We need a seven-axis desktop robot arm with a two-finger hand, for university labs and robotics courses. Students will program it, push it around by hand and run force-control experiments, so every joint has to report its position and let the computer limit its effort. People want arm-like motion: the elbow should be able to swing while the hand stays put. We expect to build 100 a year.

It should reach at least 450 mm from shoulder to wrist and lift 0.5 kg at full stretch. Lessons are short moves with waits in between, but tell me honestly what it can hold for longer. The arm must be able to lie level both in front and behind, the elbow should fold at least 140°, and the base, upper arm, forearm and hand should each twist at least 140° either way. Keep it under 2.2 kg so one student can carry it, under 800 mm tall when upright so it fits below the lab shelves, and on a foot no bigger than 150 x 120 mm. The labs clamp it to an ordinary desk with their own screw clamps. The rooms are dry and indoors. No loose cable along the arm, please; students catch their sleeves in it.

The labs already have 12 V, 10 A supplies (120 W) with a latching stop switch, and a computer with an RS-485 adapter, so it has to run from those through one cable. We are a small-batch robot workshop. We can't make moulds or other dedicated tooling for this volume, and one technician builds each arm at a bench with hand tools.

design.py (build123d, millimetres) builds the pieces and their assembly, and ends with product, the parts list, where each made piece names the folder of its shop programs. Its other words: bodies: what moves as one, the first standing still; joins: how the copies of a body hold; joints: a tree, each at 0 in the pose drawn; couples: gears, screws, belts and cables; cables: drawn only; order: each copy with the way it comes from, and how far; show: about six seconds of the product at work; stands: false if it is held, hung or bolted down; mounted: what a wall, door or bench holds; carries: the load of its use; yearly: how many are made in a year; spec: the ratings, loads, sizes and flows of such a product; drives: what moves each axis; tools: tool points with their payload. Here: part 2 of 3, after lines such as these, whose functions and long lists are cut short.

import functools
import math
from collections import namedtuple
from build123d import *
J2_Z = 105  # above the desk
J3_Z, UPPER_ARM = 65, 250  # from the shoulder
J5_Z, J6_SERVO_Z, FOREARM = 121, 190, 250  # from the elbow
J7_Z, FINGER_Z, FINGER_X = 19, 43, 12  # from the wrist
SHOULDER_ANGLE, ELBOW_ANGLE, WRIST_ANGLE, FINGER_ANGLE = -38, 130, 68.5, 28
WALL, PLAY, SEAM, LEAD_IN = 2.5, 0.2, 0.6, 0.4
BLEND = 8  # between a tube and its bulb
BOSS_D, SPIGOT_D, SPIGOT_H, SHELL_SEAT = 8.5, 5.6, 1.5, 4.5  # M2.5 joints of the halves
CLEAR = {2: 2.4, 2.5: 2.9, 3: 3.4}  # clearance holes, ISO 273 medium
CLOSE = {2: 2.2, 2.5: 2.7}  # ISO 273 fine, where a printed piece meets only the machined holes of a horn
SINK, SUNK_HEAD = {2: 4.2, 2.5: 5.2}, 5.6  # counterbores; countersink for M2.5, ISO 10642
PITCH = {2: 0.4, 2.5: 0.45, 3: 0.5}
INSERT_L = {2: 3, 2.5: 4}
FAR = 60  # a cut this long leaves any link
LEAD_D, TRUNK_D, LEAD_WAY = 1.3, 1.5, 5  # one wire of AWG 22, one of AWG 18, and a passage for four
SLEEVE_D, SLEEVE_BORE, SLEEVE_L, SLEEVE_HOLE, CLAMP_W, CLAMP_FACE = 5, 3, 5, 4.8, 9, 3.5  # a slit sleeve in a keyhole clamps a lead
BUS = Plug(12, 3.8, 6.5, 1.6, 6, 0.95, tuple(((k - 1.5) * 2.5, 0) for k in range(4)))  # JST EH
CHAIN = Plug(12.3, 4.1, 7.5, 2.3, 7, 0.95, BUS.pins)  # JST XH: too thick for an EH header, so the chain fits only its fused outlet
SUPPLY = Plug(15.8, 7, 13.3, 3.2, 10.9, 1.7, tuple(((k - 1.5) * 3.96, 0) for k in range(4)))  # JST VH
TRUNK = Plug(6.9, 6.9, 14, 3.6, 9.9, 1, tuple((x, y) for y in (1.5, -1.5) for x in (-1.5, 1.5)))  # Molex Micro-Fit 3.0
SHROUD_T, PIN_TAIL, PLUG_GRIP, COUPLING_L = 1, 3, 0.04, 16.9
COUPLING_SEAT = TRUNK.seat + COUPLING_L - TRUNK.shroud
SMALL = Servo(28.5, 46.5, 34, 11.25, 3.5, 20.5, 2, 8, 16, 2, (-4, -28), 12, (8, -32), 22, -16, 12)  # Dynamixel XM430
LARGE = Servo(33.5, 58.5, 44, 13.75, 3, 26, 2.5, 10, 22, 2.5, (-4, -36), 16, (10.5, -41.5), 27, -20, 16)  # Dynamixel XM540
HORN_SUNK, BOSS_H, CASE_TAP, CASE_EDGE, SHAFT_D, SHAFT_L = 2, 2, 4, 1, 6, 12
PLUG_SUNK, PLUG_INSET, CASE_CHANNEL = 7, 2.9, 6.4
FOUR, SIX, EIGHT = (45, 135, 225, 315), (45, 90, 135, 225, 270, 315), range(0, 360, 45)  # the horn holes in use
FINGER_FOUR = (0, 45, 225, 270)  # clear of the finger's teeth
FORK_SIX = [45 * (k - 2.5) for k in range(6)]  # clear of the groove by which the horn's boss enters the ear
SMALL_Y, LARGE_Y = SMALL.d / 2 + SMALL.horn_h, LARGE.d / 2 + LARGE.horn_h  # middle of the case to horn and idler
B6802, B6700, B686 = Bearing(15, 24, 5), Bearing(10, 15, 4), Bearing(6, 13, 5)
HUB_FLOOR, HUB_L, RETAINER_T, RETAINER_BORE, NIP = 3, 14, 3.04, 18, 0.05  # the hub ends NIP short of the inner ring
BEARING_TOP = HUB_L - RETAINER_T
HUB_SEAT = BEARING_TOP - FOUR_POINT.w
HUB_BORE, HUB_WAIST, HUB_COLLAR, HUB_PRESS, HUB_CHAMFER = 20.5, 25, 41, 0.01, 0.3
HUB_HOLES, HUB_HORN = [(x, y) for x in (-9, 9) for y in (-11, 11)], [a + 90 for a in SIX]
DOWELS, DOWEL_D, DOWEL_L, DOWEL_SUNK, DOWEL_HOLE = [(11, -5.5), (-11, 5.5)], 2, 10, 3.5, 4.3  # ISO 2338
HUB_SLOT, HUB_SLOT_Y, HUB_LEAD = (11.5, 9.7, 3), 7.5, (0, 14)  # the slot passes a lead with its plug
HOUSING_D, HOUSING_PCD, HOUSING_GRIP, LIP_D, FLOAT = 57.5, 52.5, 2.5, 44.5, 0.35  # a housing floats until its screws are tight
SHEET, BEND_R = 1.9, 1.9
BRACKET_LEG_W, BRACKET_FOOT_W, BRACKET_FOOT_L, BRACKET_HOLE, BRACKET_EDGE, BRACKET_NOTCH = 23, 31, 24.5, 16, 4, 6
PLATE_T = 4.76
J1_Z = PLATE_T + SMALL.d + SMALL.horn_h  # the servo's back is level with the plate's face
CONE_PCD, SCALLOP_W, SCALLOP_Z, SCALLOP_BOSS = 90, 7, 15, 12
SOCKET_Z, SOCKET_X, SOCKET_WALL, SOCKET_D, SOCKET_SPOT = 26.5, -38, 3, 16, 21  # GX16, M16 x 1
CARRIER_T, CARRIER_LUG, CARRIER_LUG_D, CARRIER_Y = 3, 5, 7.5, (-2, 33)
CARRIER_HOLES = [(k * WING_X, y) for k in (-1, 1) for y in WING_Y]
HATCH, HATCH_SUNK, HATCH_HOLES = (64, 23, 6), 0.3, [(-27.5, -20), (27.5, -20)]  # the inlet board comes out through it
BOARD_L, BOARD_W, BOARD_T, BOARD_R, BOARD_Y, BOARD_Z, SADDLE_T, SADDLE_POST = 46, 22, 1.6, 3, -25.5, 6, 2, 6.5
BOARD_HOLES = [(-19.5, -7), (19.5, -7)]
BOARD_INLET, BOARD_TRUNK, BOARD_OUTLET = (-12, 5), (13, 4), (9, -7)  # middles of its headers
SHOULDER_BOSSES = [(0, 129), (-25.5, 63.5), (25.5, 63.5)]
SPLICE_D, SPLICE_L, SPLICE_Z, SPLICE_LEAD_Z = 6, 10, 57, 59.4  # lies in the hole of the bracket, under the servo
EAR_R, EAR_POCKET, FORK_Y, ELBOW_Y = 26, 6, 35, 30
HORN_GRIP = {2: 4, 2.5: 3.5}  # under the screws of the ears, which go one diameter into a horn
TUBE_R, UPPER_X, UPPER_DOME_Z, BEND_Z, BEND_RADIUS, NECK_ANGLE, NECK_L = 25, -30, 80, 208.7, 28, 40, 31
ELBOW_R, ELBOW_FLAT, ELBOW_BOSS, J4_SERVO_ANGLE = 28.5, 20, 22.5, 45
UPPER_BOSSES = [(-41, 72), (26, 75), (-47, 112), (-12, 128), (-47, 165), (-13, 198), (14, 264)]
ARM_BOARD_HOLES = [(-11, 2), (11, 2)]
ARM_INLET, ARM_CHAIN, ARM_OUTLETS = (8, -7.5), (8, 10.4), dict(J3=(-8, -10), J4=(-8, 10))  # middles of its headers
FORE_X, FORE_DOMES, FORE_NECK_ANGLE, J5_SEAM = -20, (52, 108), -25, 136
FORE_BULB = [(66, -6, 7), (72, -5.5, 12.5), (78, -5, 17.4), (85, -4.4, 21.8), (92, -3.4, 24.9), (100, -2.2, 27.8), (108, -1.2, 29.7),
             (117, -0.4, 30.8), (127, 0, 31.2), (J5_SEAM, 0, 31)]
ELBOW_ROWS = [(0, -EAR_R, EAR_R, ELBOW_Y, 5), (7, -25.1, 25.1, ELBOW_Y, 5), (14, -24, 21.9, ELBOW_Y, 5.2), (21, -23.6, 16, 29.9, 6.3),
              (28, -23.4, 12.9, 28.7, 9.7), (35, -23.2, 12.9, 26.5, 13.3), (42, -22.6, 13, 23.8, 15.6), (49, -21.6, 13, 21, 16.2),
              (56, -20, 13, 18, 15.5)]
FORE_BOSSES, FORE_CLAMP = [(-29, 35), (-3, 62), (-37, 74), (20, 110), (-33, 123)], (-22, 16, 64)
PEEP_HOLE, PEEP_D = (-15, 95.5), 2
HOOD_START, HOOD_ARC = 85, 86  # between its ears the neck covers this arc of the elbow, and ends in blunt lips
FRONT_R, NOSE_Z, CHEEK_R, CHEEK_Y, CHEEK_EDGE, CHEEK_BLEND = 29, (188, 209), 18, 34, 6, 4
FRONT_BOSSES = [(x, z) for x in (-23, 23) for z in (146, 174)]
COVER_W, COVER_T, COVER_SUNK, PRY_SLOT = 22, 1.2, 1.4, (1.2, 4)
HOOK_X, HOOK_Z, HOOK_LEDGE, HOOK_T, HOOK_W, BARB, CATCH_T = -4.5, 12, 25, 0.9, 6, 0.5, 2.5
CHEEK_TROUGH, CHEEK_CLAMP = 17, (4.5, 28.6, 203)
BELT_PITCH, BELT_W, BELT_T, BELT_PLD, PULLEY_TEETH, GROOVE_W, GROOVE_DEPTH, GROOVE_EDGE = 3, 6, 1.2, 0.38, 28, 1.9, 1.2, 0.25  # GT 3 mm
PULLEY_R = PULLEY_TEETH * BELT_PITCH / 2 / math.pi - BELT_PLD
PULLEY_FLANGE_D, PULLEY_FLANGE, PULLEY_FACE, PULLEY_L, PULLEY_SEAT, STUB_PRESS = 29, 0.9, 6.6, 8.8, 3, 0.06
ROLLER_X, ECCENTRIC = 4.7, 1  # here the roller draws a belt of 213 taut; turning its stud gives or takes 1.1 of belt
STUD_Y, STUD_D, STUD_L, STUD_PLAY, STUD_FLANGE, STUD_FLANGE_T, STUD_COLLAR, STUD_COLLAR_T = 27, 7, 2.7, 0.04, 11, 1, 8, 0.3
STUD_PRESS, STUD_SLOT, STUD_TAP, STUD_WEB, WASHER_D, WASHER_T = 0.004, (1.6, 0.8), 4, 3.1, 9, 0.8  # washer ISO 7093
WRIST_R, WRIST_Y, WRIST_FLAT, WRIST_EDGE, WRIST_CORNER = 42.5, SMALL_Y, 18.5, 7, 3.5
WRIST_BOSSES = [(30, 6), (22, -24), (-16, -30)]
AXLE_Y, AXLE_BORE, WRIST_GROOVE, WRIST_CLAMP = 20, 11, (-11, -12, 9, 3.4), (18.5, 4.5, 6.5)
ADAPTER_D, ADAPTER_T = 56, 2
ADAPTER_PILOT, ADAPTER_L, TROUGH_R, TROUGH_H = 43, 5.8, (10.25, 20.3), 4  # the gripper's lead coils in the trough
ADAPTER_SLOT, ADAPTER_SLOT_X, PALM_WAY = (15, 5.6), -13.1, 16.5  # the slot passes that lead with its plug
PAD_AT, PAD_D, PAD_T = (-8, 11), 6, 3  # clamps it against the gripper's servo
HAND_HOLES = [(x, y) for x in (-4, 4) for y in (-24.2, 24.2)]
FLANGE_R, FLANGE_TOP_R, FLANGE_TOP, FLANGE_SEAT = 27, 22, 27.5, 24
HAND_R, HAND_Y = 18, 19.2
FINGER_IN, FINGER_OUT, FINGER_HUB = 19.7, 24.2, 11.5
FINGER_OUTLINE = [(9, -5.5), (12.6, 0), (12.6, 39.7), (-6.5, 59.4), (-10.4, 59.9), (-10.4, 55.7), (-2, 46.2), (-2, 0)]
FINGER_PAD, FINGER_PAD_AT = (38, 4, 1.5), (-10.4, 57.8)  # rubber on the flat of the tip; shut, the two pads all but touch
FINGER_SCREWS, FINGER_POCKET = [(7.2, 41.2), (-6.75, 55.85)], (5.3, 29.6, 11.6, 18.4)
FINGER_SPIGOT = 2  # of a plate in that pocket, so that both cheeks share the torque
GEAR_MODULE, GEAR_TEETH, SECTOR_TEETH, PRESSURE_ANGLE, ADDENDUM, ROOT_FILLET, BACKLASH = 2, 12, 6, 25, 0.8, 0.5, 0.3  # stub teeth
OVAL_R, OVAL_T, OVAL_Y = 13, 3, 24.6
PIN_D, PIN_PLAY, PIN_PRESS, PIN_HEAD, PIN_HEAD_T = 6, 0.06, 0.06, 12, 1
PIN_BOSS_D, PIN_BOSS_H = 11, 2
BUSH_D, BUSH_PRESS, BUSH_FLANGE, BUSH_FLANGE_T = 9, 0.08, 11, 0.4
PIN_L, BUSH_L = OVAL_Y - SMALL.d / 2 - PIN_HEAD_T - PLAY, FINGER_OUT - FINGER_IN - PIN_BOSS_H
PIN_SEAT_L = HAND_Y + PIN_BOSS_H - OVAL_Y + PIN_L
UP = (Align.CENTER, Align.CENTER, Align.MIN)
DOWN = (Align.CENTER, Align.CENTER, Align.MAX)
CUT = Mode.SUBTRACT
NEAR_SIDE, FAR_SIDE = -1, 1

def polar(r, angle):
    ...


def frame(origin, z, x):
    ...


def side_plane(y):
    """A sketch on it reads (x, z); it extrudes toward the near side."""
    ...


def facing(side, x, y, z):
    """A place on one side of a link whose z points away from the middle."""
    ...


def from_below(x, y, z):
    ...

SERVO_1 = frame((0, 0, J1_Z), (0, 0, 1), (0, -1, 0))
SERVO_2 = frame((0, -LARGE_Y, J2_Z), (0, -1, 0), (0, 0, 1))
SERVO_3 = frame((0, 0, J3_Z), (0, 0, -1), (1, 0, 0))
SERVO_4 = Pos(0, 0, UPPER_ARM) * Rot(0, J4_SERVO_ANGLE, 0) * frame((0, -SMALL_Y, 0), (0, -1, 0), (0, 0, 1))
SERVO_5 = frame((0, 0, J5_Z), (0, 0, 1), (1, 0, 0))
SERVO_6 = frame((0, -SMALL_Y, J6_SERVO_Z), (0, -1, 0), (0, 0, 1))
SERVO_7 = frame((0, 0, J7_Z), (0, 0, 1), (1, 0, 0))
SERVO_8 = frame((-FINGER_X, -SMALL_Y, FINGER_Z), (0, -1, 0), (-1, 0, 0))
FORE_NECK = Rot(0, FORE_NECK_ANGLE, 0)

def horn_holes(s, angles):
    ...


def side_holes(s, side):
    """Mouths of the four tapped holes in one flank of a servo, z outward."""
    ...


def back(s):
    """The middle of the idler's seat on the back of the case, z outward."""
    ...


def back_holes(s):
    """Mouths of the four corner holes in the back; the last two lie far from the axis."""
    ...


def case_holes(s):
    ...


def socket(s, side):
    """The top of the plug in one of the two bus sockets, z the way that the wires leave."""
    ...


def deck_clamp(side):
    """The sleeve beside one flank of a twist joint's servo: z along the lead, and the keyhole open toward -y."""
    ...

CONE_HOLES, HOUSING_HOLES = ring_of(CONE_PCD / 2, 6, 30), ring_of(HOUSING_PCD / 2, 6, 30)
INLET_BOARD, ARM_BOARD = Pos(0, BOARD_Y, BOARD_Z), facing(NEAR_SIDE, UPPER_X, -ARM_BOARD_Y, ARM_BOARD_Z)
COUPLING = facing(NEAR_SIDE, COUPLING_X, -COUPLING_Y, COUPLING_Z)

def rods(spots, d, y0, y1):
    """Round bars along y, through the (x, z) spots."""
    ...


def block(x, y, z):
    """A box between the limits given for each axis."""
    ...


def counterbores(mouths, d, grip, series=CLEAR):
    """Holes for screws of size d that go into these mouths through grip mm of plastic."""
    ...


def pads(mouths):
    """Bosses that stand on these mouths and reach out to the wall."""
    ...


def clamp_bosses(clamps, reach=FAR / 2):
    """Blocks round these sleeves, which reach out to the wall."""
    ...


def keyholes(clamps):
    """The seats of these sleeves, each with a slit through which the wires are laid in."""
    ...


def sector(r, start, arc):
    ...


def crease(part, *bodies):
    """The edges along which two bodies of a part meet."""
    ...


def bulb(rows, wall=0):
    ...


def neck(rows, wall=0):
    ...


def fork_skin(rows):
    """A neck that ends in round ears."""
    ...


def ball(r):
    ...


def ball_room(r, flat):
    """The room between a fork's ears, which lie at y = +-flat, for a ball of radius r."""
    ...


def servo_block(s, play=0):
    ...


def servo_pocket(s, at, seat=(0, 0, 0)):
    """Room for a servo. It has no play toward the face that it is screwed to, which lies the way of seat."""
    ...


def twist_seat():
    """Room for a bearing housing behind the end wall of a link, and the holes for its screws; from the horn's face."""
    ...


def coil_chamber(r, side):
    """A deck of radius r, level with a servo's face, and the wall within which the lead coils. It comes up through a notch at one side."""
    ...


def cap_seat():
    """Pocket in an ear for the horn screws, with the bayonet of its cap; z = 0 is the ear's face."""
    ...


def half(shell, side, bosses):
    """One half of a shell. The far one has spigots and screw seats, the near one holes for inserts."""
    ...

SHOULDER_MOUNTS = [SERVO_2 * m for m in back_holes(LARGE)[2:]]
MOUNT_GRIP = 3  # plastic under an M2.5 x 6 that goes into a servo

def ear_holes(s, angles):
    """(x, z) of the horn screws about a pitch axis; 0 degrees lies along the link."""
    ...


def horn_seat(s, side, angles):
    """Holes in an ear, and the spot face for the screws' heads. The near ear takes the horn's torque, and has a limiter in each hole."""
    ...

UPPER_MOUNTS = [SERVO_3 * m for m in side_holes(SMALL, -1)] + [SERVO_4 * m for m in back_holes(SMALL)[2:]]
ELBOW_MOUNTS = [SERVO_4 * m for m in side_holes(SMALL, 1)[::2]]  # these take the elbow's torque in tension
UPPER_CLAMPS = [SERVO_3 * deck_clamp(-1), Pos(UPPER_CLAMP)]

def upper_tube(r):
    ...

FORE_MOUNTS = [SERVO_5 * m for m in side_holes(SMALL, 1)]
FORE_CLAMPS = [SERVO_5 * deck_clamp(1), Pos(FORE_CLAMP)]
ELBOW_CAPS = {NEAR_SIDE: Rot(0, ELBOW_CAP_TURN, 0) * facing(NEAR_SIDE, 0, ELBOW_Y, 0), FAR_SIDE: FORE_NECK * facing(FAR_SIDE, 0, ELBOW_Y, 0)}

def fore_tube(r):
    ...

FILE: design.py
@functools.cache
def rear_forearm_shell():
    ear_in = ELBOW_FLAT + SEAM
    with BuildPart(mode=Mode.PRIVATE) as room:
        add(bulb(FORE_BULB, WALL))
        add(fore_tube(TUBE_R - WALL))
        add(FORE_NECK * neck(ELBOW_ROWS[-5:], WALL))
        add(ball(ELBOW_R + SEAM + WALL), mode=CUT)
        add(block((-FAR, FAR), (-FAR, FAR), (J5_Z + HUB_SEAT, FOREARM)), mode=CUT)
        add(SERVO_5 * coil_chamber(FAR, 1), mode=CUT)
        add(rods(FORE_BOSSES, BOSS_D, -FAR, FAR), mode=CUT)
        add(pads(FORE_MOUNTS), mode=CUT)
        add(clamp_bosses(FORE_CLAMPS), mode=CUT)
    tube, swell, fork = fore_tube(TUBE_R), bulb(FORE_BULB), FORE_NECK * fork_skin(ELBOW_ROWS)
    with BuildPart() as shell:
        add([swell, tube])
        fillet(crease(shell.part, swell, tube), BLEND)
        fillet(shell.faces().filter_by(GeomType.PLANE).sort_by(Axis.Z)[-1].edges(), 1.5)
        add(fork)
        fillet(crease(shell.part, fork, tube), BLEND)
        add(ball_room(ELBOW_R + SEAM, ear_in), mode=CUT)
        with BuildSketch(Plane.XZ):
            add(sector(ELBOW_R + 2 * WALL, HOOD_START + HOOD_ARC, 360 - HOOD_ARC))
        extrude(amount=ear_in, both=True, mode=CUT)
        with BuildPart(mode=Mode.PRIVATE) as relief:  # for the upper arm's neck when the arm is straight
            add(Pos(0, 0, -UPPER_ARM) * upper_tube(TUBE_R + SEAM))
            for side in (NEAR_SIDE, FAR_SIDE):
                add(rods([(0, 0)], 2 * (EAR_R + SEAM), side * (ELBOW_FLAT + SEAM / 2), side * FAR), mode=CUT)
        add(relief.part, mode=CUT)
        add(room.part, mode=CUT)
        for side in (NEAR_SIDE, FAR_SIDE):
            add(rods([(0, 0)], ELBOW_BOSS, side * SMALL_Y, side * (ear_in + 1)))
            add(ELBOW_CAPS[side] * cap_seat(), mode=CUT)
        add(SERVO_5 * twist_seat(), mode=CUT)
        add(servo_pocket(SMALL, SERVO_5, (0, 1, 0)), mode=CUT)
    return shell.part


def make_rear_forearm_near():
    with BuildPart() as piece:
        add(half(rear_forearm_shell(), NEAR_SIDE, FORE_BOSSES))
        add(FORE_NECK * horn_seat(SMALL, NEAR_SIDE, EIGHT), mode=CUT)
        add(rods([(0, 0)], SMALL.boss_d + PLAY, -SMALL_Y, -FAR), mode=CUT)
        add(rods([PEEP_HOLE], PEEP_D, -SMALL.w / 2, -FAR), mode=CUT)
    return piece.part


def make_rear_forearm_far():
    with BuildPart() as piece:
        add(half(rear_forearm_shell(), FAR_SIDE, FORE_BOSSES))
        add(FORE_NECK * horn_seat(SMALL, FAR_SIDE, FOUR), mode=CUT)
        add(rods([(0, 0)], SMALL.idler_bore, SMALL_Y, FAR), mode=CUT)
        groove = block((-LEAD_WAY / 2, LEAD_WAY / 2), (SMALL.w / 2, ELBOW_Y - EAR_POCKET + LEAD_IN), (0, ELBOW_R + LEAD_WAY))
        add(FORE_NECK * groove, mode=CUT)
        add(counterbores(FORE_MOUNTS, 2.5, MOUNT_GRIP), mode=CUT)
        add(keyholes(FORE_CLAMPS), mode=CUT)
    return piece.part


# ================================================================ front forearm
FRONT_MOUNTS = [SERVO_6 * m for m in back_holes(SMALL)[2:]]
COVER_Z, BELT_CENTRES = (J6_SERVO_Z + FOREARM) / 2, FOREARM - J6_SERVO_Z
PULLEY_AXES, STUD_AXIS = [(0, J6_SERVO_Z), (0, FOREARM)], [(ROLLER_X, COVER_Z + ECCENTRIC)]
FRONT_CLAMPS = [Pos(CHEEK_CLAMP) * Rot(0, 0, 180)]


def cheek_slot(w, y0, y1):
    """A round-ended bar w wide from the wrist servo's axis to the wrist's."""
    with BuildPart() as bar:
        with BuildSketch(side_plane(y0)):
            SlotCenterPoint((0, COVER_Z), (0, FOREARM), w)
        extrude(amount=y0 - y1)
    return bar.part


@functools.cache
def front_forearm_shell():
    start, gap = J5_SEAM + SEAM, WRIST_Y + SEAM
    leg = SMALL.w / 2 + SHEET + 0.1
    with BuildPart(mode=Mode.PRIVATE) as tube:
        with Locations((0, 0, start)):
            Cylinder(FRONT_R, FOREARM + FAR - start, align=UP)
        fillet(tube.edges().sort_by(Axis.Z)[0], 1)
    with BuildPart(mode=Mode.PRIVATE) as cheeks:
        add(cheek_slot(2 * CHEEK_R, -CHEEK_Y, CHEEK_Y))
        fillet(cheeks.edges().filter_by(Axis.Y, reverse=True), CHEEK_EDGE)
    with BuildPart(mode=Mode.PRIVATE) as room:
        with Locations((0, 0, start + WALL + 1)):
            Cylinder(FRONT_R - WALL, J6_SERVO_Z - start - WALL - 1, align=UP)
        with Locations((0, 0, J6_SERVO_Z)):
            Cone(FRONT_R - WALL, CHEEK_R, SMALL.nose + WALL + 1, align=UP)
        add(rods(FRONT_BOSSES, BOSS_D, -FAR, FAR), mode=CUT)
        add(pads(FRONT_MOUNTS), mode=CUT)
        add(block((-leg, leg), (-BRACKET_FOOT_W / 2 - 1, BRACKET_FOOT_W / 2 + 1), (J5_Z, start + 2 * WALL)))
    with BuildPart() as shell:
        add([tube.part, cheeks.part])
        fillet(crease(shell.part, tube.part, cheeks.part), CHEEK_BLEND)
        with BuildSketch(Plane.XZ):
            flank = [(FRONT_R + 1, J5_Z), (FRONT_R + 1, NOSE_Z[0]), (CHEEK_R, NOSE_Z[1]), (CHEEK_R, FOREARM)]
            Polygon(*flank, *((-x, z) for x, z in flank[::-1]), align=None)
            with Locations((0, FOREARM)):
                Circle(CHEEK_R)
        extrude(amount=FAR, both=True, mode=Mode.INTERSECT)
        add(rods([(0, FOREARM)], 2 * (WRIST_R + SEAM), -gap, gap), mode=CUT)
        add(room.part, mode=CUT)
        add(servo_pocket(SMALL, SERVO_6, (0, 1, 0)), mode=CUT)
        for side in (NEAR_SIDE, FAR_SIDE):
            add(cheek_slot(COVER_W + 2 * PLAY, side * (CHEEK_Y - COVER_SUNK), side * FAR), mode=CUT)
            tip = J6_SERVO_Z - COVER_W / 2
            add(block((-PRY_SLOT[1] / 2, PRY_SLOT[1] / 2), (side * (CHEEK_Y - 2 * COVER_SUNK), side * FAR), (tip - PLAY - PRY_SLOT[0], tip + 1)), mode=CUT)
    return shell.part


def hook_blocks(side, y, z, spare=PLAY):
    """Two blocks as wide as the cover's hooks, between these depths and these distances from the cover's middle."""
    x = HOOK_X - HOOK_W / 2 - spare, HOOK_X + HOOK_W / 2 + PLAY
    return [block(x, [side * v for v in y], [COVER_Z + k * v for v in z]) for k in (-1, 1)]


def hook_catches(side, spare=PLAY):
    return hook_blocks(side, (HOOK_LEDGE, CHEEK_Y - COVER_SUNK), (HOOK_Z - CATCH_T, HOOK_Z), spare)


def make_front_forearm_near():
    floor = SMALL_Y + PULLEY_L
    with BuildPart() as piece:
        add(half(front_forearm_shell(), NEAR_SIDE, FRONT_BOSSES))
        add(cheek_slot(PULLEY_FLANGE_D + 2 * SEAM, 0, -floor), mode=CUT)  # belt channel
        add(hook_catches(NEAR_SIDE))
        add(hook_blocks(NEAR_SIDE, (HOOK_LEDGE, FAR), (HOOK_Z, HOOK_Z + HOOK_T + 2 * BARB)), mode=CUT)
        add(rods(STUD_AXIS, STUD_FLANGE + 1, -STUD_Y, -floor))  # seat of the roller's stud
        add(rods(STUD_AXIS, STUD_D, 0, -FAR), mode=CUT)
        add(rods(STUD_AXIS, WASHER_D + 2 * PLAY, -STUD_Y - STUD_WEB, -FAR), mode=CUT)
        add(rods(PULLEY_AXES, B6700.od, -floor, -floor - B6700.w), mode=CUT)
        add(rods(PULLEY_AXES, B6700.od - 1.2, -floor, -FAR), mode=CUT)
        with Locations(*(facing(NEAR_SIDE, x, floor, z) for x, z in PULLEY_AXES)):
            Cone(B6700.od / 2 + LEAD_IN, B6700.od / 2, LEAD_IN, align=UP, mode=CUT)
    return piece.part


def make_front_forearm_far():
    w, l, seat = CHEEK_TROUGH, 2 * (HOOK_Z + HOOK_T + 2 * BARB), AXLE_Y + B6802.w
    with BuildPart() as piece:
        add(half(front_forearm_shell(), FAR_SIDE, FRONT_BOSSES))
        add(cheek_slot(w, HOOK_LEDGE, FAR), mode=CUT)  # the lead's trough
        add(block((-w / 2, 0), (HOOK_LEDGE - WALL, HOOK_LEDGE), (COVER_Z - l / 2, COVER_Z + l / 2)), mode=CUT)
        add(hook_catches(FAR_SIDE, 1 + PLAY))  # these reach the trough's wall
        add(clamp_bosses(FRONT_CLAMPS, CLAMP_W / 2))
        add(keyholes(FRONT_CLAMPS), mode=CUT)
        add(rods(PULLEY_AXES[:1], w, SMALL.d / 2, FAR), mode=CUT)
        with BuildSketch(side_plane(HOOK_LEDGE - WALL)):  # lightening pocket
            with Locations((0, J6_SERVO_Z - SMALL.nose)):
                RectangleRounded(2 * (CHEEK_R - WALL - 1), BELT_CENTRES - WALL - 1, 4, align=(Align.CENTER, Align.MIN))
        extrude(amount=HOOK_LEDGE, mode=CUT)
        add(rods(PULLEY_AXES[1:], B6802.od, WRIST_Y, seat), mode=CUT)
        add(rods(PULLEY_AXES[1:], B6802.od - 3, WRIST_Y, seat + 1), mode=CUT)
        with Locations(facing(FAR_SIDE, 0, WRIST_Y + SEAM, FOREARM)):
            Cone(B6802.od / 2 + LEAD_IN, B6802.od / 2, LEAD_IN, align=UP, mode=CUT)
        add(counterbores(FRONT_MOUNTS, 2.5, MOUNT_GRIP), mode=CUT)
    return piece.part


def make_cheek_cover():
    root, tip, ledge = HOOK_Z + 0.1, HOOK_Z - BARB, HOOK_LEDGE - (CHEEK_Y - COVER_SUNK) - 0.05
    with BuildPart() as cover:
        with BuildSketch():
            SlotCenterToCenter(BELT_CENTRES, COVER_W, rotation=90)
        extrude(amount=COVER_T)
        chamfer(cover.edges().group_by(Axis.Z)[-1], 0.3)
        with BuildSketch(Plane.YZ.offset(HOOK_X)):  # snap hooks; their holding faces slope, so that the cover can be prised off
            crest = ledge - BARB / 2
            Polygon((root, 0), (root, ledge + 0.05), (tip, crest), (tip, crest - 0.3), (root + 0.1, crest - 1.8), (root + HOOK_T, crest - 1.8),
                    (root + HOOK_T, 0), align=None)
            mirror(about=Plane.YZ)
        extrude(amount=HOOK_W / 2, both=True)
    return cover.part


def make_pulley():  # GT 3 mm, bolts to an XM430 horn
    with BuildPart() as pulley:
        with BuildSketch(Plane.XY.offset(PULLEY_FLANGE)):
            Circle(PULLEY_R)
            with PolarLocations(PULLEY_R - GROOVE_DEPTH + GROOVE_W, PULLEY_TEETH):
                SlotCenterToCenter(GROOVE_W, GROOVE_W, mode=CUT)
        extrude(amount=PULLEY_FACE)
        fillet([e for e in pulley.edges().filter_by(Axis.Z) if math.hypot(e.center().X, e.center().Y) > PULLEY_R - 0.01], GROOVE_EDGE)
        with Locations((0, 0, 0), (0, 0, PULLEY_FLANGE + PULLEY_FACE)):
            Cylinder(PULLEY_FLANGE_D / 2, PULLEY_FLANGE, align=UP)
        Cylinder(B6700.bore / 2 + 0.7, PULLEY_L, align=UP)
        Cylinder((B6700.bore + STUB_PRESS) / 2, PULLEY_L + B6700.w, align=UP)
        chamfer(pulley.edges().sort_by(Axis.Z)[-1], LEAD_IN)
        Cylinder(SMALL.boss_d / 2, BOSS_H + 2 * PLAY, align=UP, mode=CUT)
        add(counterbores([Pos(x, y, 0) for x, y in horn_holes(SMALL, FOUR)], 2, PULLEY_SEAT), mode=CUT)
    return pulley.part


def make_roller_stud():  # an eccentric: it is turned by its slot until the belt is taut, and then locked by its screw
    with BuildPart() as stud:
        Cylinder((STUD_D - STUD_PLAY) / 2, STUD_L, align=UP)
        chamfer(stud.edges().sort_by(Axis.Z)[-1], HUB_CHAMFER)
        Cylinder(STUD_FLANGE / 2, STUD_FLANGE_T, align=DOWN)
        with Locations((0, -ECCENTRIC, -STUD_FLANGE_T)):
            Cylinder(STUD_COLLAR / 2, STUD_COLLAR_T, align=DOWN)
            Cylinder((B686.bore + STUD_PRESS) / 2, STUD_COLLAR_T + B686.w, align=DOWN)
        chamfer(stud.edges().sort_by(Axis.Z)[0], HUB_CHAMFER)
        with Locations((0, 0, STUD_L)):
            Hole(3 / 2, STUD_TAP)
            Hole((3 - PITCH[3]) / 2, STUD_TAP + 2 * PITCH[3])
            Box(STUD_D, *STUD_SLOT, align=DOWN, mode=CUT)
    return stud.part


# ================================================================ wrist
WRIST_MOUNTS = [SERVO_7 * m for m in side_holes(SMALL, 1)[2:]]
WRIST_GRIP, WRIST_CLAMPS = 2, [Pos(WRIST_CLAMP)]  # under an M2.5 x 5


def wrist_disc(inset, z):
    """A disc from z up to the wrist's flat, inset from the adapter's pilot and from the wrist's sides."""
    with BuildPart() as disc:
        with BuildSketch(Plane.XY.offset(z)):
            Circle(ADAPTER_PILOT / 2 - inset)
            Rectangle(FAR, 2 * (WRIST_Y - inset), mode=Mode.INTERSECT)
        extrude(amount=WRIST_FLAT - z)
    return disc.part


@functools.cache
def wrist_shell():
    w, face, rear = SMALL.w / 2, J7_Z - SMALL.horn_h, J7_Z - SMALL.horn_h - SMALL.d
    with BuildPart(mode=Mode.PRIVATE) as room:
        add(rods([(0, 0)], 2 * (WRIST_R - WALL), WALL - WRIST_Y, WRIST_Y - WALL))
        fillet(room.edges().filter_by(GeomType.CIRCLE), WRIST_EDGE - WALL)
        for side in (NEAR_SIDE, FAR_SIDE):  # thicker walls along the servo's flanks
            add(block((-FAR, SMALL.nose + WALL), (side * w, side * FAR), (rear - WALL, FAR)), mode=CUT)
        add(block((-FAR, FAR), (-FAR, FAR), (WRIST_FLAT - WALL, FAR)), mode=CUT)
        add(block((-5, SMALL.nose + WALL), (-FAR, FAR), (rear - WALL, 0)), mode=CUT)
        add(block((-FAR, -25), (-FAR, FAR), (rear - WALL, 0)), mode=CUT)
        add(rods(WRIST_BOSSES, BOSS_D, -FAR, FAR), mode=CUT)
        add(clamp_bosses(WRIST_CLAMPS), mode=CUT)
    with BuildPart() as shell:
        add(rods([(0, 0)], 2 * WRIST_R, -WRIST_Y, WRIST_Y))
        fillet(shell.edges().filter_by(GeomType.CIRCLE), WRIST_EDGE)
        split(bisect_by=Plane.XY.offset(WRIST_FLAT), keep=Keep.BOTTOM)
        fillet(shell.faces().sort_by(Axis.Z)[-1].edges(), WRIST_CORNER)
        add(room.part, mode=CUT)
        add(wrist_disc(0, face - 2))
        add(servo_pocket(SMALL, SERVO_7, (0, 1, 0)), mode=CUT)
        add(wrist_disc(ADAPTER_PILOT / 2 - TROUGH_R[1], face), mode=CUT)  # with the adapter's trough, the chamber of the lead's coil
        x, y, z = WRIST_CLAMP
        add(block((x - LEAD_WAY / 2, x + LEAD_WAY / 2), (y + LEAD_WAY / 2, y - CLAMP_W), (z + SLEEVE_L, face)), mode=CUT)
    return shell.part


def make_wrist_near():
    with BuildPart() as piece:
        add(half(wrist_shell(), NEAR_SIDE, WRIST_BOSSES))
        with Locations(facing(NEAR_SIDE, 0, WRIST_Y, 0)):
            Cone(SMALL.boss_d / 2, SMALL.boss_d / 2 - PLAY, BOSS_H, align=UP)
        add(rods(ear_holes(SMALL, FOUR), 2 + 1, -SMALL.w / 2, -FAR), mode=CUT)
    return piece.part


def make_wrist_far():
    x, z, w, depth = WRIST_GROOVE
    with BuildPart() as piece:
        add(half(wrist_shell(), FAR_SIDE, WRIST_BOSSES))
        add(rods([(0, 0)], B6802.bore + 2.5, WRIST_Y, AXLE_Y))
        add(rods([(0, 0)], B6802.bore + STUB_PRESS, AXLE_Y, AXLE_Y + B6802.w))
        chamfer(piece.edges().group_by(Axis.Y)[-1], LEAD_IN)
        add(rods([(0, 0)], AXLE_BORE, SMALL.w / 2, FAR), mode=CUT)
        with BuildSketch(side_plane(SMALL.w / 2 - 1)):  # the lead's groove from the axle to the socket
            SlotCenterPoint((x / 2, z / 2), (0, 0), w)
            with Locations((x - w / 4, z - 1)):
                SlotCenterToCenter(w / 2, w)
        extrude(amount=-1 - depth, mode=CUT)
        add(keyholes(WRIST_CLAMPS), mode=CUT)
        add(counterbores(WRIST_MOUNTS, 2.5, WRIST_GRIP), mode=CUT)
    return piece.part


# ================================================================ hand
PALM_MOUNTS = [SERVO_8 * m for m in side_holes(SMALL, -1)]
LID_MOUNTS = [SERVO_8 * m for m in back_holes(SMALL)]
DRIVE_PIVOT, IDLE_PIVOT = (-FINGER_X, FINGER_Z), (FINGER_X, FINGER_Z)


def make_hand_adapter():
    with BuildPart() as adapter:
        Cylinder(ADAPTER_D / 2, ADAPTER_T, align=UP)
        Cylinder(ADAPTER_PILOT / 2, ADAPTER_L, align=UP)
        with BuildSketch():  # trough in which the lead coils round the horn
            Circle(TROUGH_R[1])
            Circle(TROUGH_R[0], mode=CUT)
        extrude(amount=TROUGH_H, mode=CUT)
        with BuildSketch():
            Circle(SMALL.boss_d / 2)
            with Locations(*horn_holes(SMALL, SIX)):
                Circle(CLEAR[2] / 2)
            with Locations(*HAND_HOLES):
                Circle(2 / 2)
            with Locations((ADAPTER_SLOT_X, 0)):
                SlotOverall(*ADAPTER_SLOT, rotation=90)
        extrude(amount=ADAPTER_L, mode=CUT)
    return adapter.part


def hand_oval(r, y0, y1):
    with BuildPart() as oval:
        with BuildSketch(side_plane(y0)):
            SlotCenterPoint((0, FINGER_Z), IDLE_PIVOT, 2 * r)
        extrude(amount=y0 - y1)
    return oval.part


def pin_seat(side):
    with BuildPart() as seat:
        add(rods([IDLE_PIVOT], PIN_HEAD + 2 * PLAY, side * (SMALL.d / 2 - 1), side * (OVAL_Y - PIN_L)))
        add(rods([IDLE_PIVOT], PIN_D, side * SMALL.d / 2, side * FAR))
    return seat.part


def pin_boss(side):
    return rods([IDLE_PIVOT], PIN_BOSS_D, side * HAND_Y, side * (HAND_Y + PIN_BOSS_H))


def bush_seat(side):
    """The bore of a bush in the idle finger, behind a recess that clears the pin's boss."""
    with BuildPart() as seat:
        add(rods([(0, 0)], BUSH_D, 0, side * FAR))
        add(rods([(0, 0)], PIN_BOSS_D + 2 * SEAM, 0, side * (FINGER_IN + PIN_BOSS_H)))
    return seat.part


def make_hand_body():
    foot = J7_Z + ADAPTER_T
    with BuildPart() as body:
        add(hand_oval(HAND_R, -HAND_Y, SMALL.d / 2))
        fillet(body.edges().group_by(Axis.Y)[0], 0.8)
        with BuildSketch(Plane.XZ):
            with BuildLine():
                rim = TangentArc((FLANGE_R, foot + 1), (FLANGE_TOP_R, FLANGE_TOP), tangent=(0, 1))
                Polyline(rim @ 1, (0, FLANGE_TOP), (0, foot), (FLANGE_R, foot), rim @ 0)
            make_face()
        revolve(axis=Axis.Z)
        add(servo_pocket(SMALL, SERVO_8, (0, 0, 1)), mode=CUT)
        with BuildSketch(side_plane(SMALL.d / 2 - 2 * CASE_EDGE)) as mouth:  # the servo slides in from the far side
            with Locations((0, FINGER_Z - PLAY)):
                Rectangle(SMALL.l + 2 * PLAY, SMALL.w + 2 * PLAY)
            chamfer(mouth.vertices(), SMALL.corner)
        extrude(amount=-FAR, mode=CUT)
        with Locations((0, 0, foot)):
            Cylinder(ADAPTER_PILOT / 2 + 0.1, ADAPTER_L - ADAPTER_T + PLAY, align=UP, mode=CUT)
            Cylinder(PALM_WAY, FINGER_Z - foot, align=UP, mode=CUT)
            Box(2 * FINGER_X, SMALL.d / 2, FINGER_Z - foot, align=(Align.CENTER, Align.MIN, Align.MIN), mode=CUT)
        add(counterbores([Pos(x, y, foot) for x, y in HAND_HOLES], 2, FLANGE_SEAT - foot), mode=CUT)
        add(counterbores(PALM_MOUNTS, 2.5, WRIST_GRIP), mode=CUT)
        add(rods([DRIVE_PIVOT], SMALL.horn_d + SEAM, 0, -FAR), mode=CUT)
        add(pin_boss(NEAR_SIDE))
        add(pin_seat(NEAR_SIDE), mode=CUT)
    return body.part


def make_hand_lid():
    with BuildPart() as lid:
        add(hand_oval(HAND_R, SMALL.d / 2, HAND_Y))
        fillet(lid.edges().group_by(Axis.Y)[-1], 0.8)
        split(bisect_by=Plane.XY.offset(FLANGE_TOP + PLAY))
        with Locations(*(m * Pos(0, 0, HAND_Y - SMALL.d / 2) for m in LID_MOUNTS[2:])):
            CounterSinkHole(CLEAR[2.5] / 2, SUNK_HEAD / 2, counter_sink_angle=90)
        add(rods([DRIVE_PIVOT], SMALL.horn_d + SEAM, 0, FAR), mode=CUT)
        add(pin_boss(FAR_SIDE))
        add(pin_seat(FAR_SIDE), mode=CUT)
    return lid.part


def gear_tooth():
    """One involute tooth on +x."""
    pitch_r = GEAR_MODULE * GEAR_TEETH / 2
    base_r, tip_r, root_r = pitch_r * math.cos(math.radians(PRESSURE_ANGLE)), pitch_r + ADDENDUM * GEAR_MODULE, pitch_r - GEAR_MODULE

    def flank(r):
        involute = lambda at: math.tan(a := math.acos(base_r / at)) - a
        return polar(r, math.degrees((math.pi * GEAR_MODULE - BACKLASH) / 4 / pitch_r + involute(pitch_r) - involute(r)))

    upper = [flank(base_r + (tip_r - base_r) * k / 4) for k in range(5)]
    lower, foot = [(x, -y) for x, y in upper], root_r - GEAR_MODULE / 2
    with BuildSketch() as tooth:
        with BuildLine():
            Spline(*upper)
            Line(upper[-1], lower[-1])
            Spline(*lower)
            Polyline(lower[0], (foot, lower[0][1]), (foot, upper[0][1]), upper[0])
        make_face()
    return tooth.sketch


def finger_outline(way):
    """A finger about its pivot, with its gear sector; way is the sign of x on its outer side. The two sectors stand half a tooth apart."""
    step, root_r = 360 / GEAR_TEETH, GEAR_MODULE * (GEAR_TEETH / 2 - 1)
    turns = [90 + way * (90 + (k - 1 - (way > 0) / 2) * step) for k in range(SECTOR_TEETH)]
    with BuildSketch() as outline:
        Circle(root_r)
        add(sector(FINGER_HUB, max(turns), 360 - (SECTOR_TEETH - 1) * step))
        Polygon(*[(way * x, z) for x, z in FINGER_OUTLINE][::way], align=None)
        with Locations(*(Rot(0, 0, turn) for turn in turns)):
            add(gear_tooth())
        fillet([v for v in outline.vertices() if abs(math.hypot(v.X, v.Y) - root_r) < 0.01], ROOT_FILLET)
    return outline.sketch

def finger_plate(way):
    """The near cheek of a finger."""
    spots, (x, z, w, l) = [(way * x, z) for x, z in FINGER_SCREWS], FINGER_POCKET
    with BuildPart() as plate:
        with BuildSketch(side_plane(-FINGER_IN)):
            add(finger_outline(way))
        extrude(amount=FINGER_OUT - FINGER_IN)
        with BuildSketch(side_plane(-FINGER_IN)):
            with Locations((way * x, z)):
                RectangleRounded(w - 2 * PLAY, l - 2 * PLAY, 2 - PLAY)
        extrude(amount=-FINGER_SPIGOT)
        chamfer(plate.edges().group_by(Axis.Y)[-1], LEAD_IN)
        with Locations(*(facing(NEAR_SIDE, x, FINGER_OUT, z) for x, z in spots)):
            CounterBoreHole(1.9 / 2, 3.5 / 2, 1.5)
    return plate.part


def finger(way):
    """Far cheek and hollow body of a finger. Both cheeks have teeth, and share the load."""
    x, z, w, l = FINGER_POCKET
    with BuildPart() as body:
        with BuildSketch(side_plane(FINGER_OUT)):
            add(finger_outline(way))
        extrude(amount=FINGER_OUT + FINGER_IN)
        add(rods([(0, 0)], 2 * (HAND_R + 1), FINGER_IN, -FAR), mode=CUT)
        with BuildSketch(side_plane(FINGER_OUT - 2)):
            with Locations((way * x, z)):
                RectangleRounded(w, l, 2)
        extrude(amount=FAR, mode=CUT)
        add(rods([(way * x, z) for x, z in FINGER_SCREWS], 1.35, -FINGER_IN, -FINGER_IN + 7), mode=CUT)
    return body.part


FINGER_GRIP = 3  # under an M2 x 5 in horn or idler


def horn_pad(side):
    """What is cut from a cheek that bolts to horn or idler."""
    with BuildPart() as holes:
        add(rods([(0, 0)], SMALL.boss_d + PLAY, side * SMALL_Y, side * FAR))
        add(counterbores([facing(side, x, SMALL_Y, z) for x, z in ear_holes(SMALL, FINGER_FOUR)], 2, FINGER_GRIP, CLOSE))
    return holes.part


def make_drive_finger_plate():
    with BuildPart() as plate:
        add(finger_plate(-1))
        add(rods([(0, 0)], SMALL.horn_d, -SMALL_Y, -FINGER_IN))
        add(horn_pad(NEAR_SIDE), mode=CUT)
    return plate.part


def make_idle_finger_plate():
    with BuildPart() as plate:
        add(finger_plate(1))
        add(bush_seat(NEAR_SIDE), mode=CUT)
    return plate.part


def make_drive_finger():
    with BuildPart() as body:
        add(finger(-1))
        add(rods([(0, 0)], SMALL.horn_d, SMALL_Y, FINGER_IN))
        add(horn_pad(FAR_SIDE), mode=CUT)
    return body.part


def make_idle_finger():
    with BuildPart() as body:
        add(finger(1))
        add(bush_seat(FAR_SIDE), mode=CUT)
    return body.part


def make_finger_pad():
    with BuildPart() as pad:
        Box(*FINGER_PAD, align=UP)
    return pad.part


def make_gear_cover():
    with BuildPart() as cover:
        with BuildSketch():
            SlotCenterToCenter(2 * FINGER_X, 2 * OVAL_R)
        extrude(amount=OVAL_T)
        fillet(cover.edges().group_by(Axis.Z)[-1], 1.2)
        with Locations((-FINGER_X, 0)):  # peg in the driven finger's bore
            Cone(SMALL.boss_d / 2 - 2 * PLAY, SMALL.boss_d / 2 - PLAY, 3, align=DOWN)
        with Locations((FINGER_X, 0)):
            Hole(CLEAR[3] / 2)
    return cover.part


def make_finger_pin():
    with BuildPart() as pin:
        Cylinder((PIN_D - PIN_PLAY) / 2, PIN_L, align=UP)
        chamfer(pin.edges().sort_by(Axis.Z)[-1], 0.3)
        Cylinder((PIN_D + PIN_PRESS) / 2, PIN_SEAT_L, align=UP)  # its knurl is not drawn
        Cylinder(PIN_HEAD / 2, PIN_HEAD_T, align=DOWN)
        Hole(3 / 2)
    return pin.part


def make_finger_bush():
    with BuildPart() as bush:
        Cylinder((BUSH_D + BUSH_PRESS) / 2, BUSH_L, align=UP)
        chamfer(bush.edges().sort_by(Axis.Z)[-1], 0.3)
        Cylinder(BUSH_FLANGE / 2, BUSH_FLANGE_T, align=DOWN)
        Hole(PIN_D / 2)
    return bush.part


# ================================================================ bought parts
def make_servo_case(s):
    with BuildPart() as case:
        add(servo_block(s))
        with BuildSketch(*(Plane.XY.offset(-s.horn_h - k * s.d) for k in (0.22, 0.78))):  # seams of the three layers
            with Locations((s.nose - s.l / 2, 0)):
                Rectangle(s.l + 2, s.w + 2)
                Rectangle(s.l - 0.6, s.w - 0.6, mode=CUT)
        extrude(amount=0.15, both=True, mode=CUT)
        with Locations((0, 0, -s.horn_h)):
            Cylinder(s.horn_d / 2 + 0.15, HORN_SUNK + 0.05, align=DOWN, mode=CUT)
        Cylinder(SHAFT_D / 2, SHAFT_L + 0.5, align=DOWN, mode=CUT)
        with Locations(back(s)):
            Cylinder(s.horn_d / 2 + 0.15, HORN_SUNK, align=DOWN, mode=CUT)
        add(back(s) * block((s.socket_x - 4, s.socket_x + 4), (-s.w, s.w), (-CASE_CHANNEL, 0)), mode=CUT)
        add(back(s) * block((s.socket_x, -2.5), (-2.2, 2.2), (-CASE_CHANNEL, 0)), mode=CUT)
        for side in (-1, 1):
            add(socket(s, side) * block((-BUS.l / 2, BUS.l / 2), (-PLUG_INSET, PLUG_INSET), (0, PLUG_SUNK)), mode=CUT)
            add(socket(s, side) * make_plug(BUS, PLUG_GRIP), mode=CUT)
        with Locations(*case_holes(s)):
            Cylinder(2.5 / 2, CASE_TAP, align=DOWN, mode=CUT)
    return case.part


def make_horn(s):  # with the output shaft as a plain pin
    with BuildPart() as horn:
        Cylinder(s.horn_d / 2, s.horn_h + HORN_SUNK, align=DOWN)
        Cylinder(s.boss_d / 2 - 0.02, BOSS_H, align=UP)
        Cylinder(SHAFT_D / 2 - 0.02, SHAFT_L, align=DOWN)
        with Locations(*horn_holes(s, EIGHT)):
            Hole(s.screw / 2)
    return horn.part


def make_idler_ring(s):
    with BuildPart() as ring:
        with Locations((0, 0, s.horn_h)):
            Cylinder(s.horn_d / 2, s.horn_h + HORN_SUNK - 0.05, align=DOWN)
            CounterBoreHole(s.idler_bore / 2, s.idler_bore / 2 + 0.7, 1)
        with Locations(*horn_holes(s, EIGHT)):
            Hole(s.screw / 2)
    return ring.part


def make_idler_cap(s):
    with BuildPart() as cap:
        with Locations((0, 0, -HORN_SUNK)):
            Cylinder(s.idler_bore / 2 - 0.03, s.horn_h + HORN_SUNK - 0.15, align=UP)
        with Locations((0, 0, s.horn_h - 0.15)):
            Cylinder(s.idler_bore / 2 + 0.6, 0.8, align=DOWN)
            CounterBoreHole(CLEAR[2.5] / 2, 2.45, s.horn_h - 0.15)
        add(block((-s.horn_d, -2.3), (-2.2, 2.2), (-s.horn_d, s.horn_d)), mode=CUT)
    return cap.part


@functools.cache
def make_plug(p, grip=0):  # without its contacts and latch
    with BuildPart() as plug:
        Box(p.l, p.t - grip, p.h, align=DOWN)
        with Locations(*((k * p.l / 3, p.t / 2, 0) for k in (-1, 1))):  # key ribs
            Box(1, 1, p.h, align=DOWN)
    return plug.part


@functools.cache
def make_header(p):  # a plain shroud with the tails of its pins
    with BuildPart() as header:
        Box(p.l + 2 * SHROUD_T, p.t + 2 * SHROUD_T, p.shroud, align=UP)
        add(Pos(0, 0, p.seat + p.h) * make_plug(p, PLUG_GRIP), mode=CUT)
        for pin in p.pins:
            with Locations(pin):
                Cylinder(p.hole / 2 - 0.1, PIN_TAIL, align=DOWN)
    return header.part


def make_coupling():  # its wires and their pins run through one cavity to the plug
    with BuildPart() as coupling:
        add(make_header(TRUNK._replace(seat=COUPLING_SEAT, shroud=COUPLING_L, pins=())))
        Box(LEAD_WAY, LEAD_WAY, COUPLING_SEAT, align=UP, mode=CUT)
    return coupling.part


def make_splice():  # four insulated crimps as one bundle
    with BuildPart() as splice:
        Cylinder(SPLICE_D / 2, SPLICE_L, rotation=(90, 0, 0))
    return splice.part


def make_inner_ring(b):
    with BuildPart() as ring:
        Cylinder(b.bore / 2 + (b.od - b.bore) / 6, b.w, align=UP)
        Hole(b.bore / 2)
    return ring.part


def make_outer_ring(b):
    step = (b.od - b.bore) / 6
    with BuildPart() as ring:
        Cylinder(b.od / 2, b.w, align=UP)
        Hole(b.bore / 2 + step + 0.02)
        with Locations((0, 0, 0), (0, 0, b.w)):
            Cylinder(b.od / 2 - step, 0.6, mode=CUT)
    return ring.part


def belt_loop(out):
    """What the belt encloses, out mm from the tips of the pulleys' teeth. The roller runs on the back of one span."""
    r, roller, z = PULLEY_R + out, B686.od / 2 + BELT_T - out, BELT_CENTRES / 2
    lean = math.degrees(math.asin((r + roller) / math.hypot(ROLLER_X, z)) - math.atan(ROLLER_X / z))
    with BuildSketch() as loop:
        with BuildLine():
            arcs = [CenterArc((0, -z), r, 180, 180 + lean), CenterArc((ROLLER_X, 0), roller, 180 + lean, -2 * lean), CenterArc((0, z), r, -lean, 180 + lean)]
            for k, arc in enumerate(arcs):
                Line(arcs[k - 1] @ 1, arc @ 0)
        make_face()
    return loop.sketch


def make_belt():  # its teeth are not drawn
    with BuildPart() as belt:
        with BuildSketch():
            add(belt_loop(BELT_T))
            add(belt_loop(0), mode=CUT)
        extrude(amount=BELT_W / 2, both=True)
    return belt.part


@functools.cache
def make_ring(d, bore, length):
    """A sleeve, a limiter or a washer."""
    with BuildPart() as ring:
        Cylinder(d / 2, length, align=UP)
        Hole(bore / 2)
    return ring.part


def make_dowel():
    with BuildPart() as dowel:
        Cylinder(DOWEL_D / 2, DOWEL_L, align=UP)
        chamfer(dowel.edges().filter_by(GeomType.CIRCLE), 0.2)
    return dowel.part


def make_lead_pad():
    with BuildPart() as pad:
        Cone(PAD_D / 2 - 0.5, PAD_D / 2, PAD_T, align=DOWN)
    return pad.part


def make_base_socket():  # GX16, four poles
    with BuildPart() as body:
        Cylinder(19 / 2, 1.5, align=UP)
        Cylinder(SOCKET_D / 2, 15)
        with Locations((0, 0, 1.5)):
            Cylinder(12.5 / 2, 6, align=UP, mode=CUT)
        with Locations((0, 0, -7.5)):
            with PolarLocations(3.5, 4, start_angle=45):
                Cylinder(1, 3.5, align=DOWN)
    return body.part


def make_socket_nut():
    with BuildPart() as nut:
        with BuildSketch():
            RegularPolygon(19 / 2, 6, major_radius=False)
            Circle(SOCKET_D / 2, mode=CUT)
        extrude(amount=3)
    return nut.part


def make_base_plug():  # GX16, with its coupling ring and cable clamp
    with BuildPart() as plug:
        with BuildSketch(Plane.XZ):
            Polygon((0, 2), (6.2, 2), (6.2, 7.5), (8, 7.5), (8, 2.5), (8.6, 2.5), (9, 3), (9, 9.5), (8.3, 10.3), (6.5, 10.3), (6.5, 20.4),
                    (6.1, 20.6), (6.6, 20.9), (6.6, 27.5), (6, 28.2), (4.6, 28.2), (4.6, 35.5), (3.5, 35.5), (3.5, 28), (0, 28), align=None)
        revolve(axis=Axis.Z)
        for slant in (-30, 30):  # diamond knurl
            with Locations((0, 0, 6.2)), PolarLocations(9.05, 28), Locations(Rot(slant, 0, 0)):
                Box(0.5, 0.5, 6, rotation=(0, 0, 45), mode=CUT)
        with BuildSketch(Plane.XY.offset(30)):  # clamp
            Circle(5.6)
            RectangleRounded(4, 16, 1, rotation=25)
            Circle(3.5, mode=CUT)
        extrude(amount=4)
        with Locations(*(Rot(0, 0, 25) * Pos(0, k * 6.2, 32) * Rot(0, 90, 0) for k in (-1, 1))):
            Cylinder(1.6, 7)
    return plug.part


@functools.cache
def make_screw(kind, d, length):
    head_d, head_h, key = {("ISO4762", 2): (3.8, 2, 1.5), ("ISO4762", 2.5): (4.5, 2.5, 2), ("ISO4762", 3): (5.5, 3, 2.5),
                           ("ISO7380", 2.5): (4.7, 1.4, 1.5), ("ISO7380", 3): (5.7, 1.65, 2), ("ISO10642", 2.5): (SUNK_HEAD, 1.55, 1.5),
                           ("ISO7045", 3): (5.6, 2.4, 3), ("TAPPING", 1.7): (3.2, 1.4, 1.7)}[kind, d]
    top = 0 if kind == "ISO10642" else head_h
    with BuildPart() as screw:
        if kind == "ISO10642":
            Cone(d / 2, head_d / 2, head_h, align=DOWN)
        else:
            Cylinder(head_d / 2, head_h, align=UP)
            fillet(screw.edges().sort_by(Axis.Z)[-1], head_h * (0.1 if kind == "ISO4762" else 0.55))
        Cylinder(d / 2, length, align=DOWN)
        with BuildSketch(Plane.XY.offset(top)):
            if kind in ("ISO7045", "TAPPING"):
                Rectangle(key, key / 4)
                Rectangle(key / 4, key)
            else:
                RegularPolygon(key / 2, 6, major_radius=False)
        extrude(amount=-0.55 * head_h, mode=CUT)
    return screw.part


@functools.cache
def make_insert(d):
    with BuildPart() as insert:
        Cylinder((d + 1) / 2, INSERT_L[d], align=DOWN)
        Hole(d / 2)
    return insert.part


# ================================================================ the links in their pose
BASE = SHOULDER = Location()
FORK = UPPER = Pos(0, 0, J2_Z) * Rot(0, SHOULDER_ANGLE, 0)
REAR = FRONT = UPPER * Pos(0, 0, UPPER_ARM) * Rot(0, ELBOW_ANGLE, 0)
WRIST = HAND = FRONT * Pos(0, 0, FOREARM) * Rot(0, WRIST_ANGLE, 0)
DRIVE_FINGER = HAND * Pos(-FINGER_X, 0, FINGER_Z) * Rot(0, -FINGER_ANGLE, 0)
IDLE_FINGER = HAND * Pos(FINGER_X, 0, FINGER_Z) * Rot(0, FINGER_ANGLE, 0)
SIDES = (NEAR_SIDE, FAR_SIDE)

CASES = dict(J1=BASE * SERVO_1, J2=SHOULDER * SERVO_2, J3=UPPER * SERVO_3, J4=UPPER * SERVO_4, J5=REAR * SERVO_5, J6=FRONT * SERVO_6,
             J7=WRIST * SERVO_7, grip=HAND * SERVO_8)
SIZES = {name: LARGE if name == "J2" else SMALL for name in CASES}


def on_axis(link, side, y):
    """A horn, idler ring or pulley on a link's pitch axis, its first hole along the link."""
    return link * frame((0, side * y, 0), (0, side, 0), (0, 0, 1))


NEAR_EAR = on_axis(FORK, NEAR_SIDE, LARGE_Y)
HORNS = dict(J1=SHOULDER * Pos(0, 0, J1_Z), J2=NEAR_EAR * Rot(0, 0, FORK_SIX[0]), J3=CASES["J3"] * Rot(0, 0, 180),
             J4=on_axis(REAR * FORE_NECK, NEAR_SIDE, SMALL_Y), J5=CASES["J5"], J6=CASES["J6"], J7=CASES["J7"],
             grip=on_axis(DRIVE_FINGER, NEAR_SIDE, SMALL_Y))
IDLERS = dict(J2=on_axis(FORK, FAR_SIDE, LARGE.d / 2), J4=on_axis(REAR * FORE_NECK, FAR_SIDE, SMALL.d / 2), grip=on_axis(DRIVE_FINGER, FAR_SIDE, SMALL.d / 2))
TWISTS = dict(J1=("base", "shoulder"), J3=("upper arm", "fork"), J5=("rear forearm", "front forearm"))  # the links with the servo and with the hub
HUBS = [HORNS[name] for name in TWISTS]
PULLEYS = [HORNS["J6"], on_axis(WRIST, NEAR_SIDE, WRIST_Y)]
CAPS = [FORK * facing(side, 0, FORK_Y, 0) for side in SIDES] + [REAR * ELBOW_CAPS[side] for side in SIDES]
PINS = [HAND * facing(side, FINGER_X, OVAL_Y - PIN_L, FINGER_Z) for side in SIDES]
FINGER_PADS = [link * frame((k * FINGER_PAD_AT[0], 0, FINGER_PAD_AT[1]), (-k, 0, 0), (0, 1, 0)) for link, k in ((DRIVE_FINGER, -1), (IDLE_FINGER, 1))]
STUD = FRONT * facing(NEAR_SIDE, ROLLER_X, STUD_Y, COVER_Z + ECCENTRIC)
ROLLER = STUD * Pos(0, -ECCENTRIC, -STUD_FLANGE_T - STUD_COLLAR_T - B686.w)
INLET = frame((SOCKET_X, 0, SOCKET_Z), (-1, 0, 0), (0, 0, 1))
SOCKETS = dict(J1=(-1,), J2=(1, -1), J3=(1,), J4=(1,), J5=(1, -1), J6=(1, -1), J7=(1, -1), grip=(1,))  # those in use

# ================================================================ fasteners and plugs, by the step that fits them
# Screws in horns, idlers, hubs, housings, pins and the stud are fitted with medium threadlocker, which is not drawn
# The inner ring of a twist joint is pressed on its hub with retaining compound, which is not drawn
Set = namedtuple("Set", "piece body places")


def horn_screws(at, s, angles, grip):
    return [at * Pos(x, y, grip) for x, y in horn_holes(s, angles)]


def raised(link, mouths, grip):
    return [link * m * Pos(0, 0, grip) for m in mouths]


def on_board(board, spots, z=0):
    return [board * Pos(x, y, BOARD_T + z) for x, y in spots]


def twist_sets(name):
    (fixed, turning), case, hub = TWISTS[name], CASES[name], HORNS[name]
    return {f"{name} horn": Set("Screw M2x5", turning, horn_screws(hub, SMALL, HUB_HORN, HUB_FLOOR)),
            f"{name} dowels": Set("Dowel", turning, [hub * Pos(x, y, BEARING_TOP - NIP - DOWEL_SUNK) for x, y in DOWELS]),
            f"{name} hub sleeve": Set("Cable sleeve", turning, [hub * Pos(*HUB_LEAD, HUB_L - SLEEVE_L)]),
            f"{name} housing": Set("Button screw M2.5x8", fixed, [case * Pos(x, y, BEARING_TOP + HOUSING_GRIP) for x, y in HOUSING_HOLES])}


def connector_sets(name, kind, body, board, spots):
    p = CONNECTORS[kind]
    return {f"{name} header": Set(f"{kind} header", body, on_board(board, spots)), f"{name} plug": Set(f"{kind} plug", body, on_board(board, spots, p.seat + p.h))}


CONNECTORS = {"Bus": BUS, "Chain": CHAIN, "Trunk": TRUNK, "Supply": SUPPLY}
ON_BOARDS = {"supply": ("Supply", "base", INLET_BOARD, [BOARD_INLET]), "base trunk": ("Trunk", "base", INLET_BOARD, [BOARD_TRUNK]),
             "base bus": ("Bus", "base", INLET_BOARD, [BOARD_OUTLET]), "arm trunk": ("Trunk", "upper arm", UPPER * ARM_BOARD, [ARM_INLET]),
             "arm bus": ("Bus", "upper arm", UPPER * ARM_BOARD, ARM_OUTLETS.values()), "arm chain": ("Chain", "upper arm", UPPER * ARM_BOARD, [ARM_CHAIN])}
CARRIED_BY = dict(J1="base", J2="shoulder", J3="upper arm", J4="upper arm", J5="rear forearm", J6="front forearm", J7="wrist", grip="hand")
SHELLS = {"shoulder": (SHOULDER, SHOULDER_BOSSES), "upper arm": (UPPER, UPPER_BOSSES), "rear forearm": (REAR, FORE_BOSSES),
          "front forearm": (FRONT, FRONT_BOSSES), "wrist": (WRIST, WRIST_BOSSES)}
SETS = {
    **{f"{name} inserts": Set("Insert M2.5", name, [link * facing(FAR_SIDE, x, -SPIGOT_H, z) for x, z in bosses]) for name, (link, bosses) in SHELLS.items()},
    **{f"{name} screws": Set("Screw M2.5x10", name, [link * facing(FAR_SIDE, x, SHELL_SEAT, z) for x, z in bosses]) for name, (link, bosses) in SHELLS.items()},
    **{f"{name} plugs": Set("Bus plug", body, [CASES[name] * socket(SIZES[name], side) for side in SOCKETS[name]]) for name, body in CARRIED_BY.items()},
    **{key: group for name, row in ON_BOARDS.items() for key, group in connector_sets(name, *row).items()},
    **{key: group for name in TWISTS for key, group in twist_sets(name).items()},
    "board inserts": Set("Insert M2.5", "base", on_board(INLET_BOARD, BOARD_HOLES, -BOARD_T)),
    "board screws": Set("Screw M2.5x5", "base", on_board(INLET_BOARD, BOARD_HOLES)),
    "hatch screws": Set("Countersunk screw M2.5x8", "base", [from_below(x, y, HATCH_SUNK) for x, y in HATCH_HOLES]),
    "carrier inserts": Set("Insert M2.5", "base", [from_below(x, y, PLATE_T) for x, y in CARRIER_HOLES + HATCH_HOLES]),
    "carrier sleeve": Set("Cable sleeve", "base", [SERVO_1 * deck_clamp(1)]),
    "J1 left": Set("Screw M2.5x6", "base", raised(CASES["J1"], side_holes(SMALL, -1), CARRIER_T)),
    "J1 right": Set("Screw M2.5x6", "base", raised(CASES["J1"], side_holes(SMALL, 1), CARRIER_T)),
    "carrier screws": Set("Countersunk screw M2.5x8", "base", [from_below(x, y, 0) for x, y in CARRIER_HOLES]),
    "cone screws": Set("Screw M3x14", "base", [Pos(x, y, SCALLOP_Z) for x, y in CONE_HOLES]),
    "J1 hub": Set("Screw M2.5x10", "shoulder", [HORNS["J1"] * Pos(x, y, HUB_L + SHEET) for x, y in HUB_HOLES]),
    "J2 left": Set("Screw M2.5x5", "shoulder", raised(CASES["J2"], side_holes(LARGE, 1), SHEET)),
    "J2 right": Set("Screw M2.5x5", "shoulder", raised(CASES["J2"], side_holes(LARGE, -1), SHEET)),
    "J2 cap": Set("Button screw M2.5x5", "shoulder", [CASES["J2"] * back(LARGE)]),
    "shoulder mounts": Set("Screw M2.5x6", "shoulder", raised(SHOULDER, SHOULDER_MOUNTS, MOUNT_GRIP)),
    "coupling plug": Set("Trunk plug", "shoulder", [SHOULDER * COUPLING * Pos(0, 0, COUPLING_SEAT + TRUNK.h)]),
    "J2 limiters": Set("Limiter M2.5", "fork", horn_screws(NEAR_EAR, LARGE, FORK_SIX, 0)),
    "J2 horn": Set("Screw M2.5x6", "fork", horn_screws(NEAR_EAR, LARGE, FORK_SIX, HORN_GRIP[2.5])),
    "J2 idler": Set("Screw M2.5x6", "fork", horn_screws(IDLERS["J2"], LARGE, FOUR, HORN_GRIP[2.5] + LARGE.horn_h)),
    "J3 limiters": Set("Limiter M2.5", "fork", [HORNS["J3"] * from_below(x, y, HUB_L + HORN_GRIP[2.5]) for x, y in HUB_HOLES]),
    "J3 hub": Set("Screw M2.5x12", "fork", [HORNS["J3"] * Pos(x, y, HUB_L + HORN_GRIP[2.5]) for x, y in HUB_HOLES]),
    "upper sleeves": Set("Cable sleeve", "upper arm", [UPPER * at for at in UPPER_CLAMPS]),
    "arm board inserts": Set("Insert M2.5", "upper arm", on_board(UPPER * ARM_BOARD, ARM_BOARD_HOLES, -BOARD_T)),
    "arm board screws": Set("Screw M2.5x5", "upper arm", on_board(UPPER * ARM_BOARD, ARM_BOARD_HOLES)),
    "J4 cap": Set("Button screw M2.5x5", "upper arm", [CASES["J4"] * back(SMALL)]),
    "upper mounts": Set("Screw M2.5x6", "upper arm", raised(UPPER, UPPER_MOUNTS, MOUNT_GRIP)),
    "elbow mounts": Set("Screw M2.5x6", "upper arm", raised(UPPER, ELBOW_MOUNTS, MOUNT_GRIP)),
    "J4 limiters": Set("Limiter M2", "rear forearm", horn_screws(HORNS["J4"], SMALL, EIGHT, 0)),
    "J4 horn": Set("Screw M2x6", "rear forearm", horn_screws(HORNS["J4"], SMALL, EIGHT, HORN_GRIP[2])),
    "J4 idler": Set("Screw M2x6", "rear forearm", horn_screws(IDLERS["J4"], SMALL, FOUR, HORN_GRIP[2] + SMALL.horn_h)),
    "rear mounts": Set("Screw M2.5x6", "rear forearm", raised(REAR, FORE_MOUNTS, MOUNT_GRIP)),
    "rear sleeves": Set("Cable sleeve", "rear forearm", [REAR * at for at in FORE_CLAMPS]),
    "J5 hub": Set("Screw M2.5x10", "front forearm", [HORNS["J5"] * Pos(x, y, HUB_L + SHEET) for x, y in HUB_HOLES]),
    "J6 top": Set("Screw M2.5x5", "front forearm", raised(CASES["J6"], side_holes(SMALL, 1), SHEET)),
    "J6 bottom": Set("Screw M2.5x5", "front forearm", raised(CASES["J6"], side_holes(SMALL, -1), SHEET)),
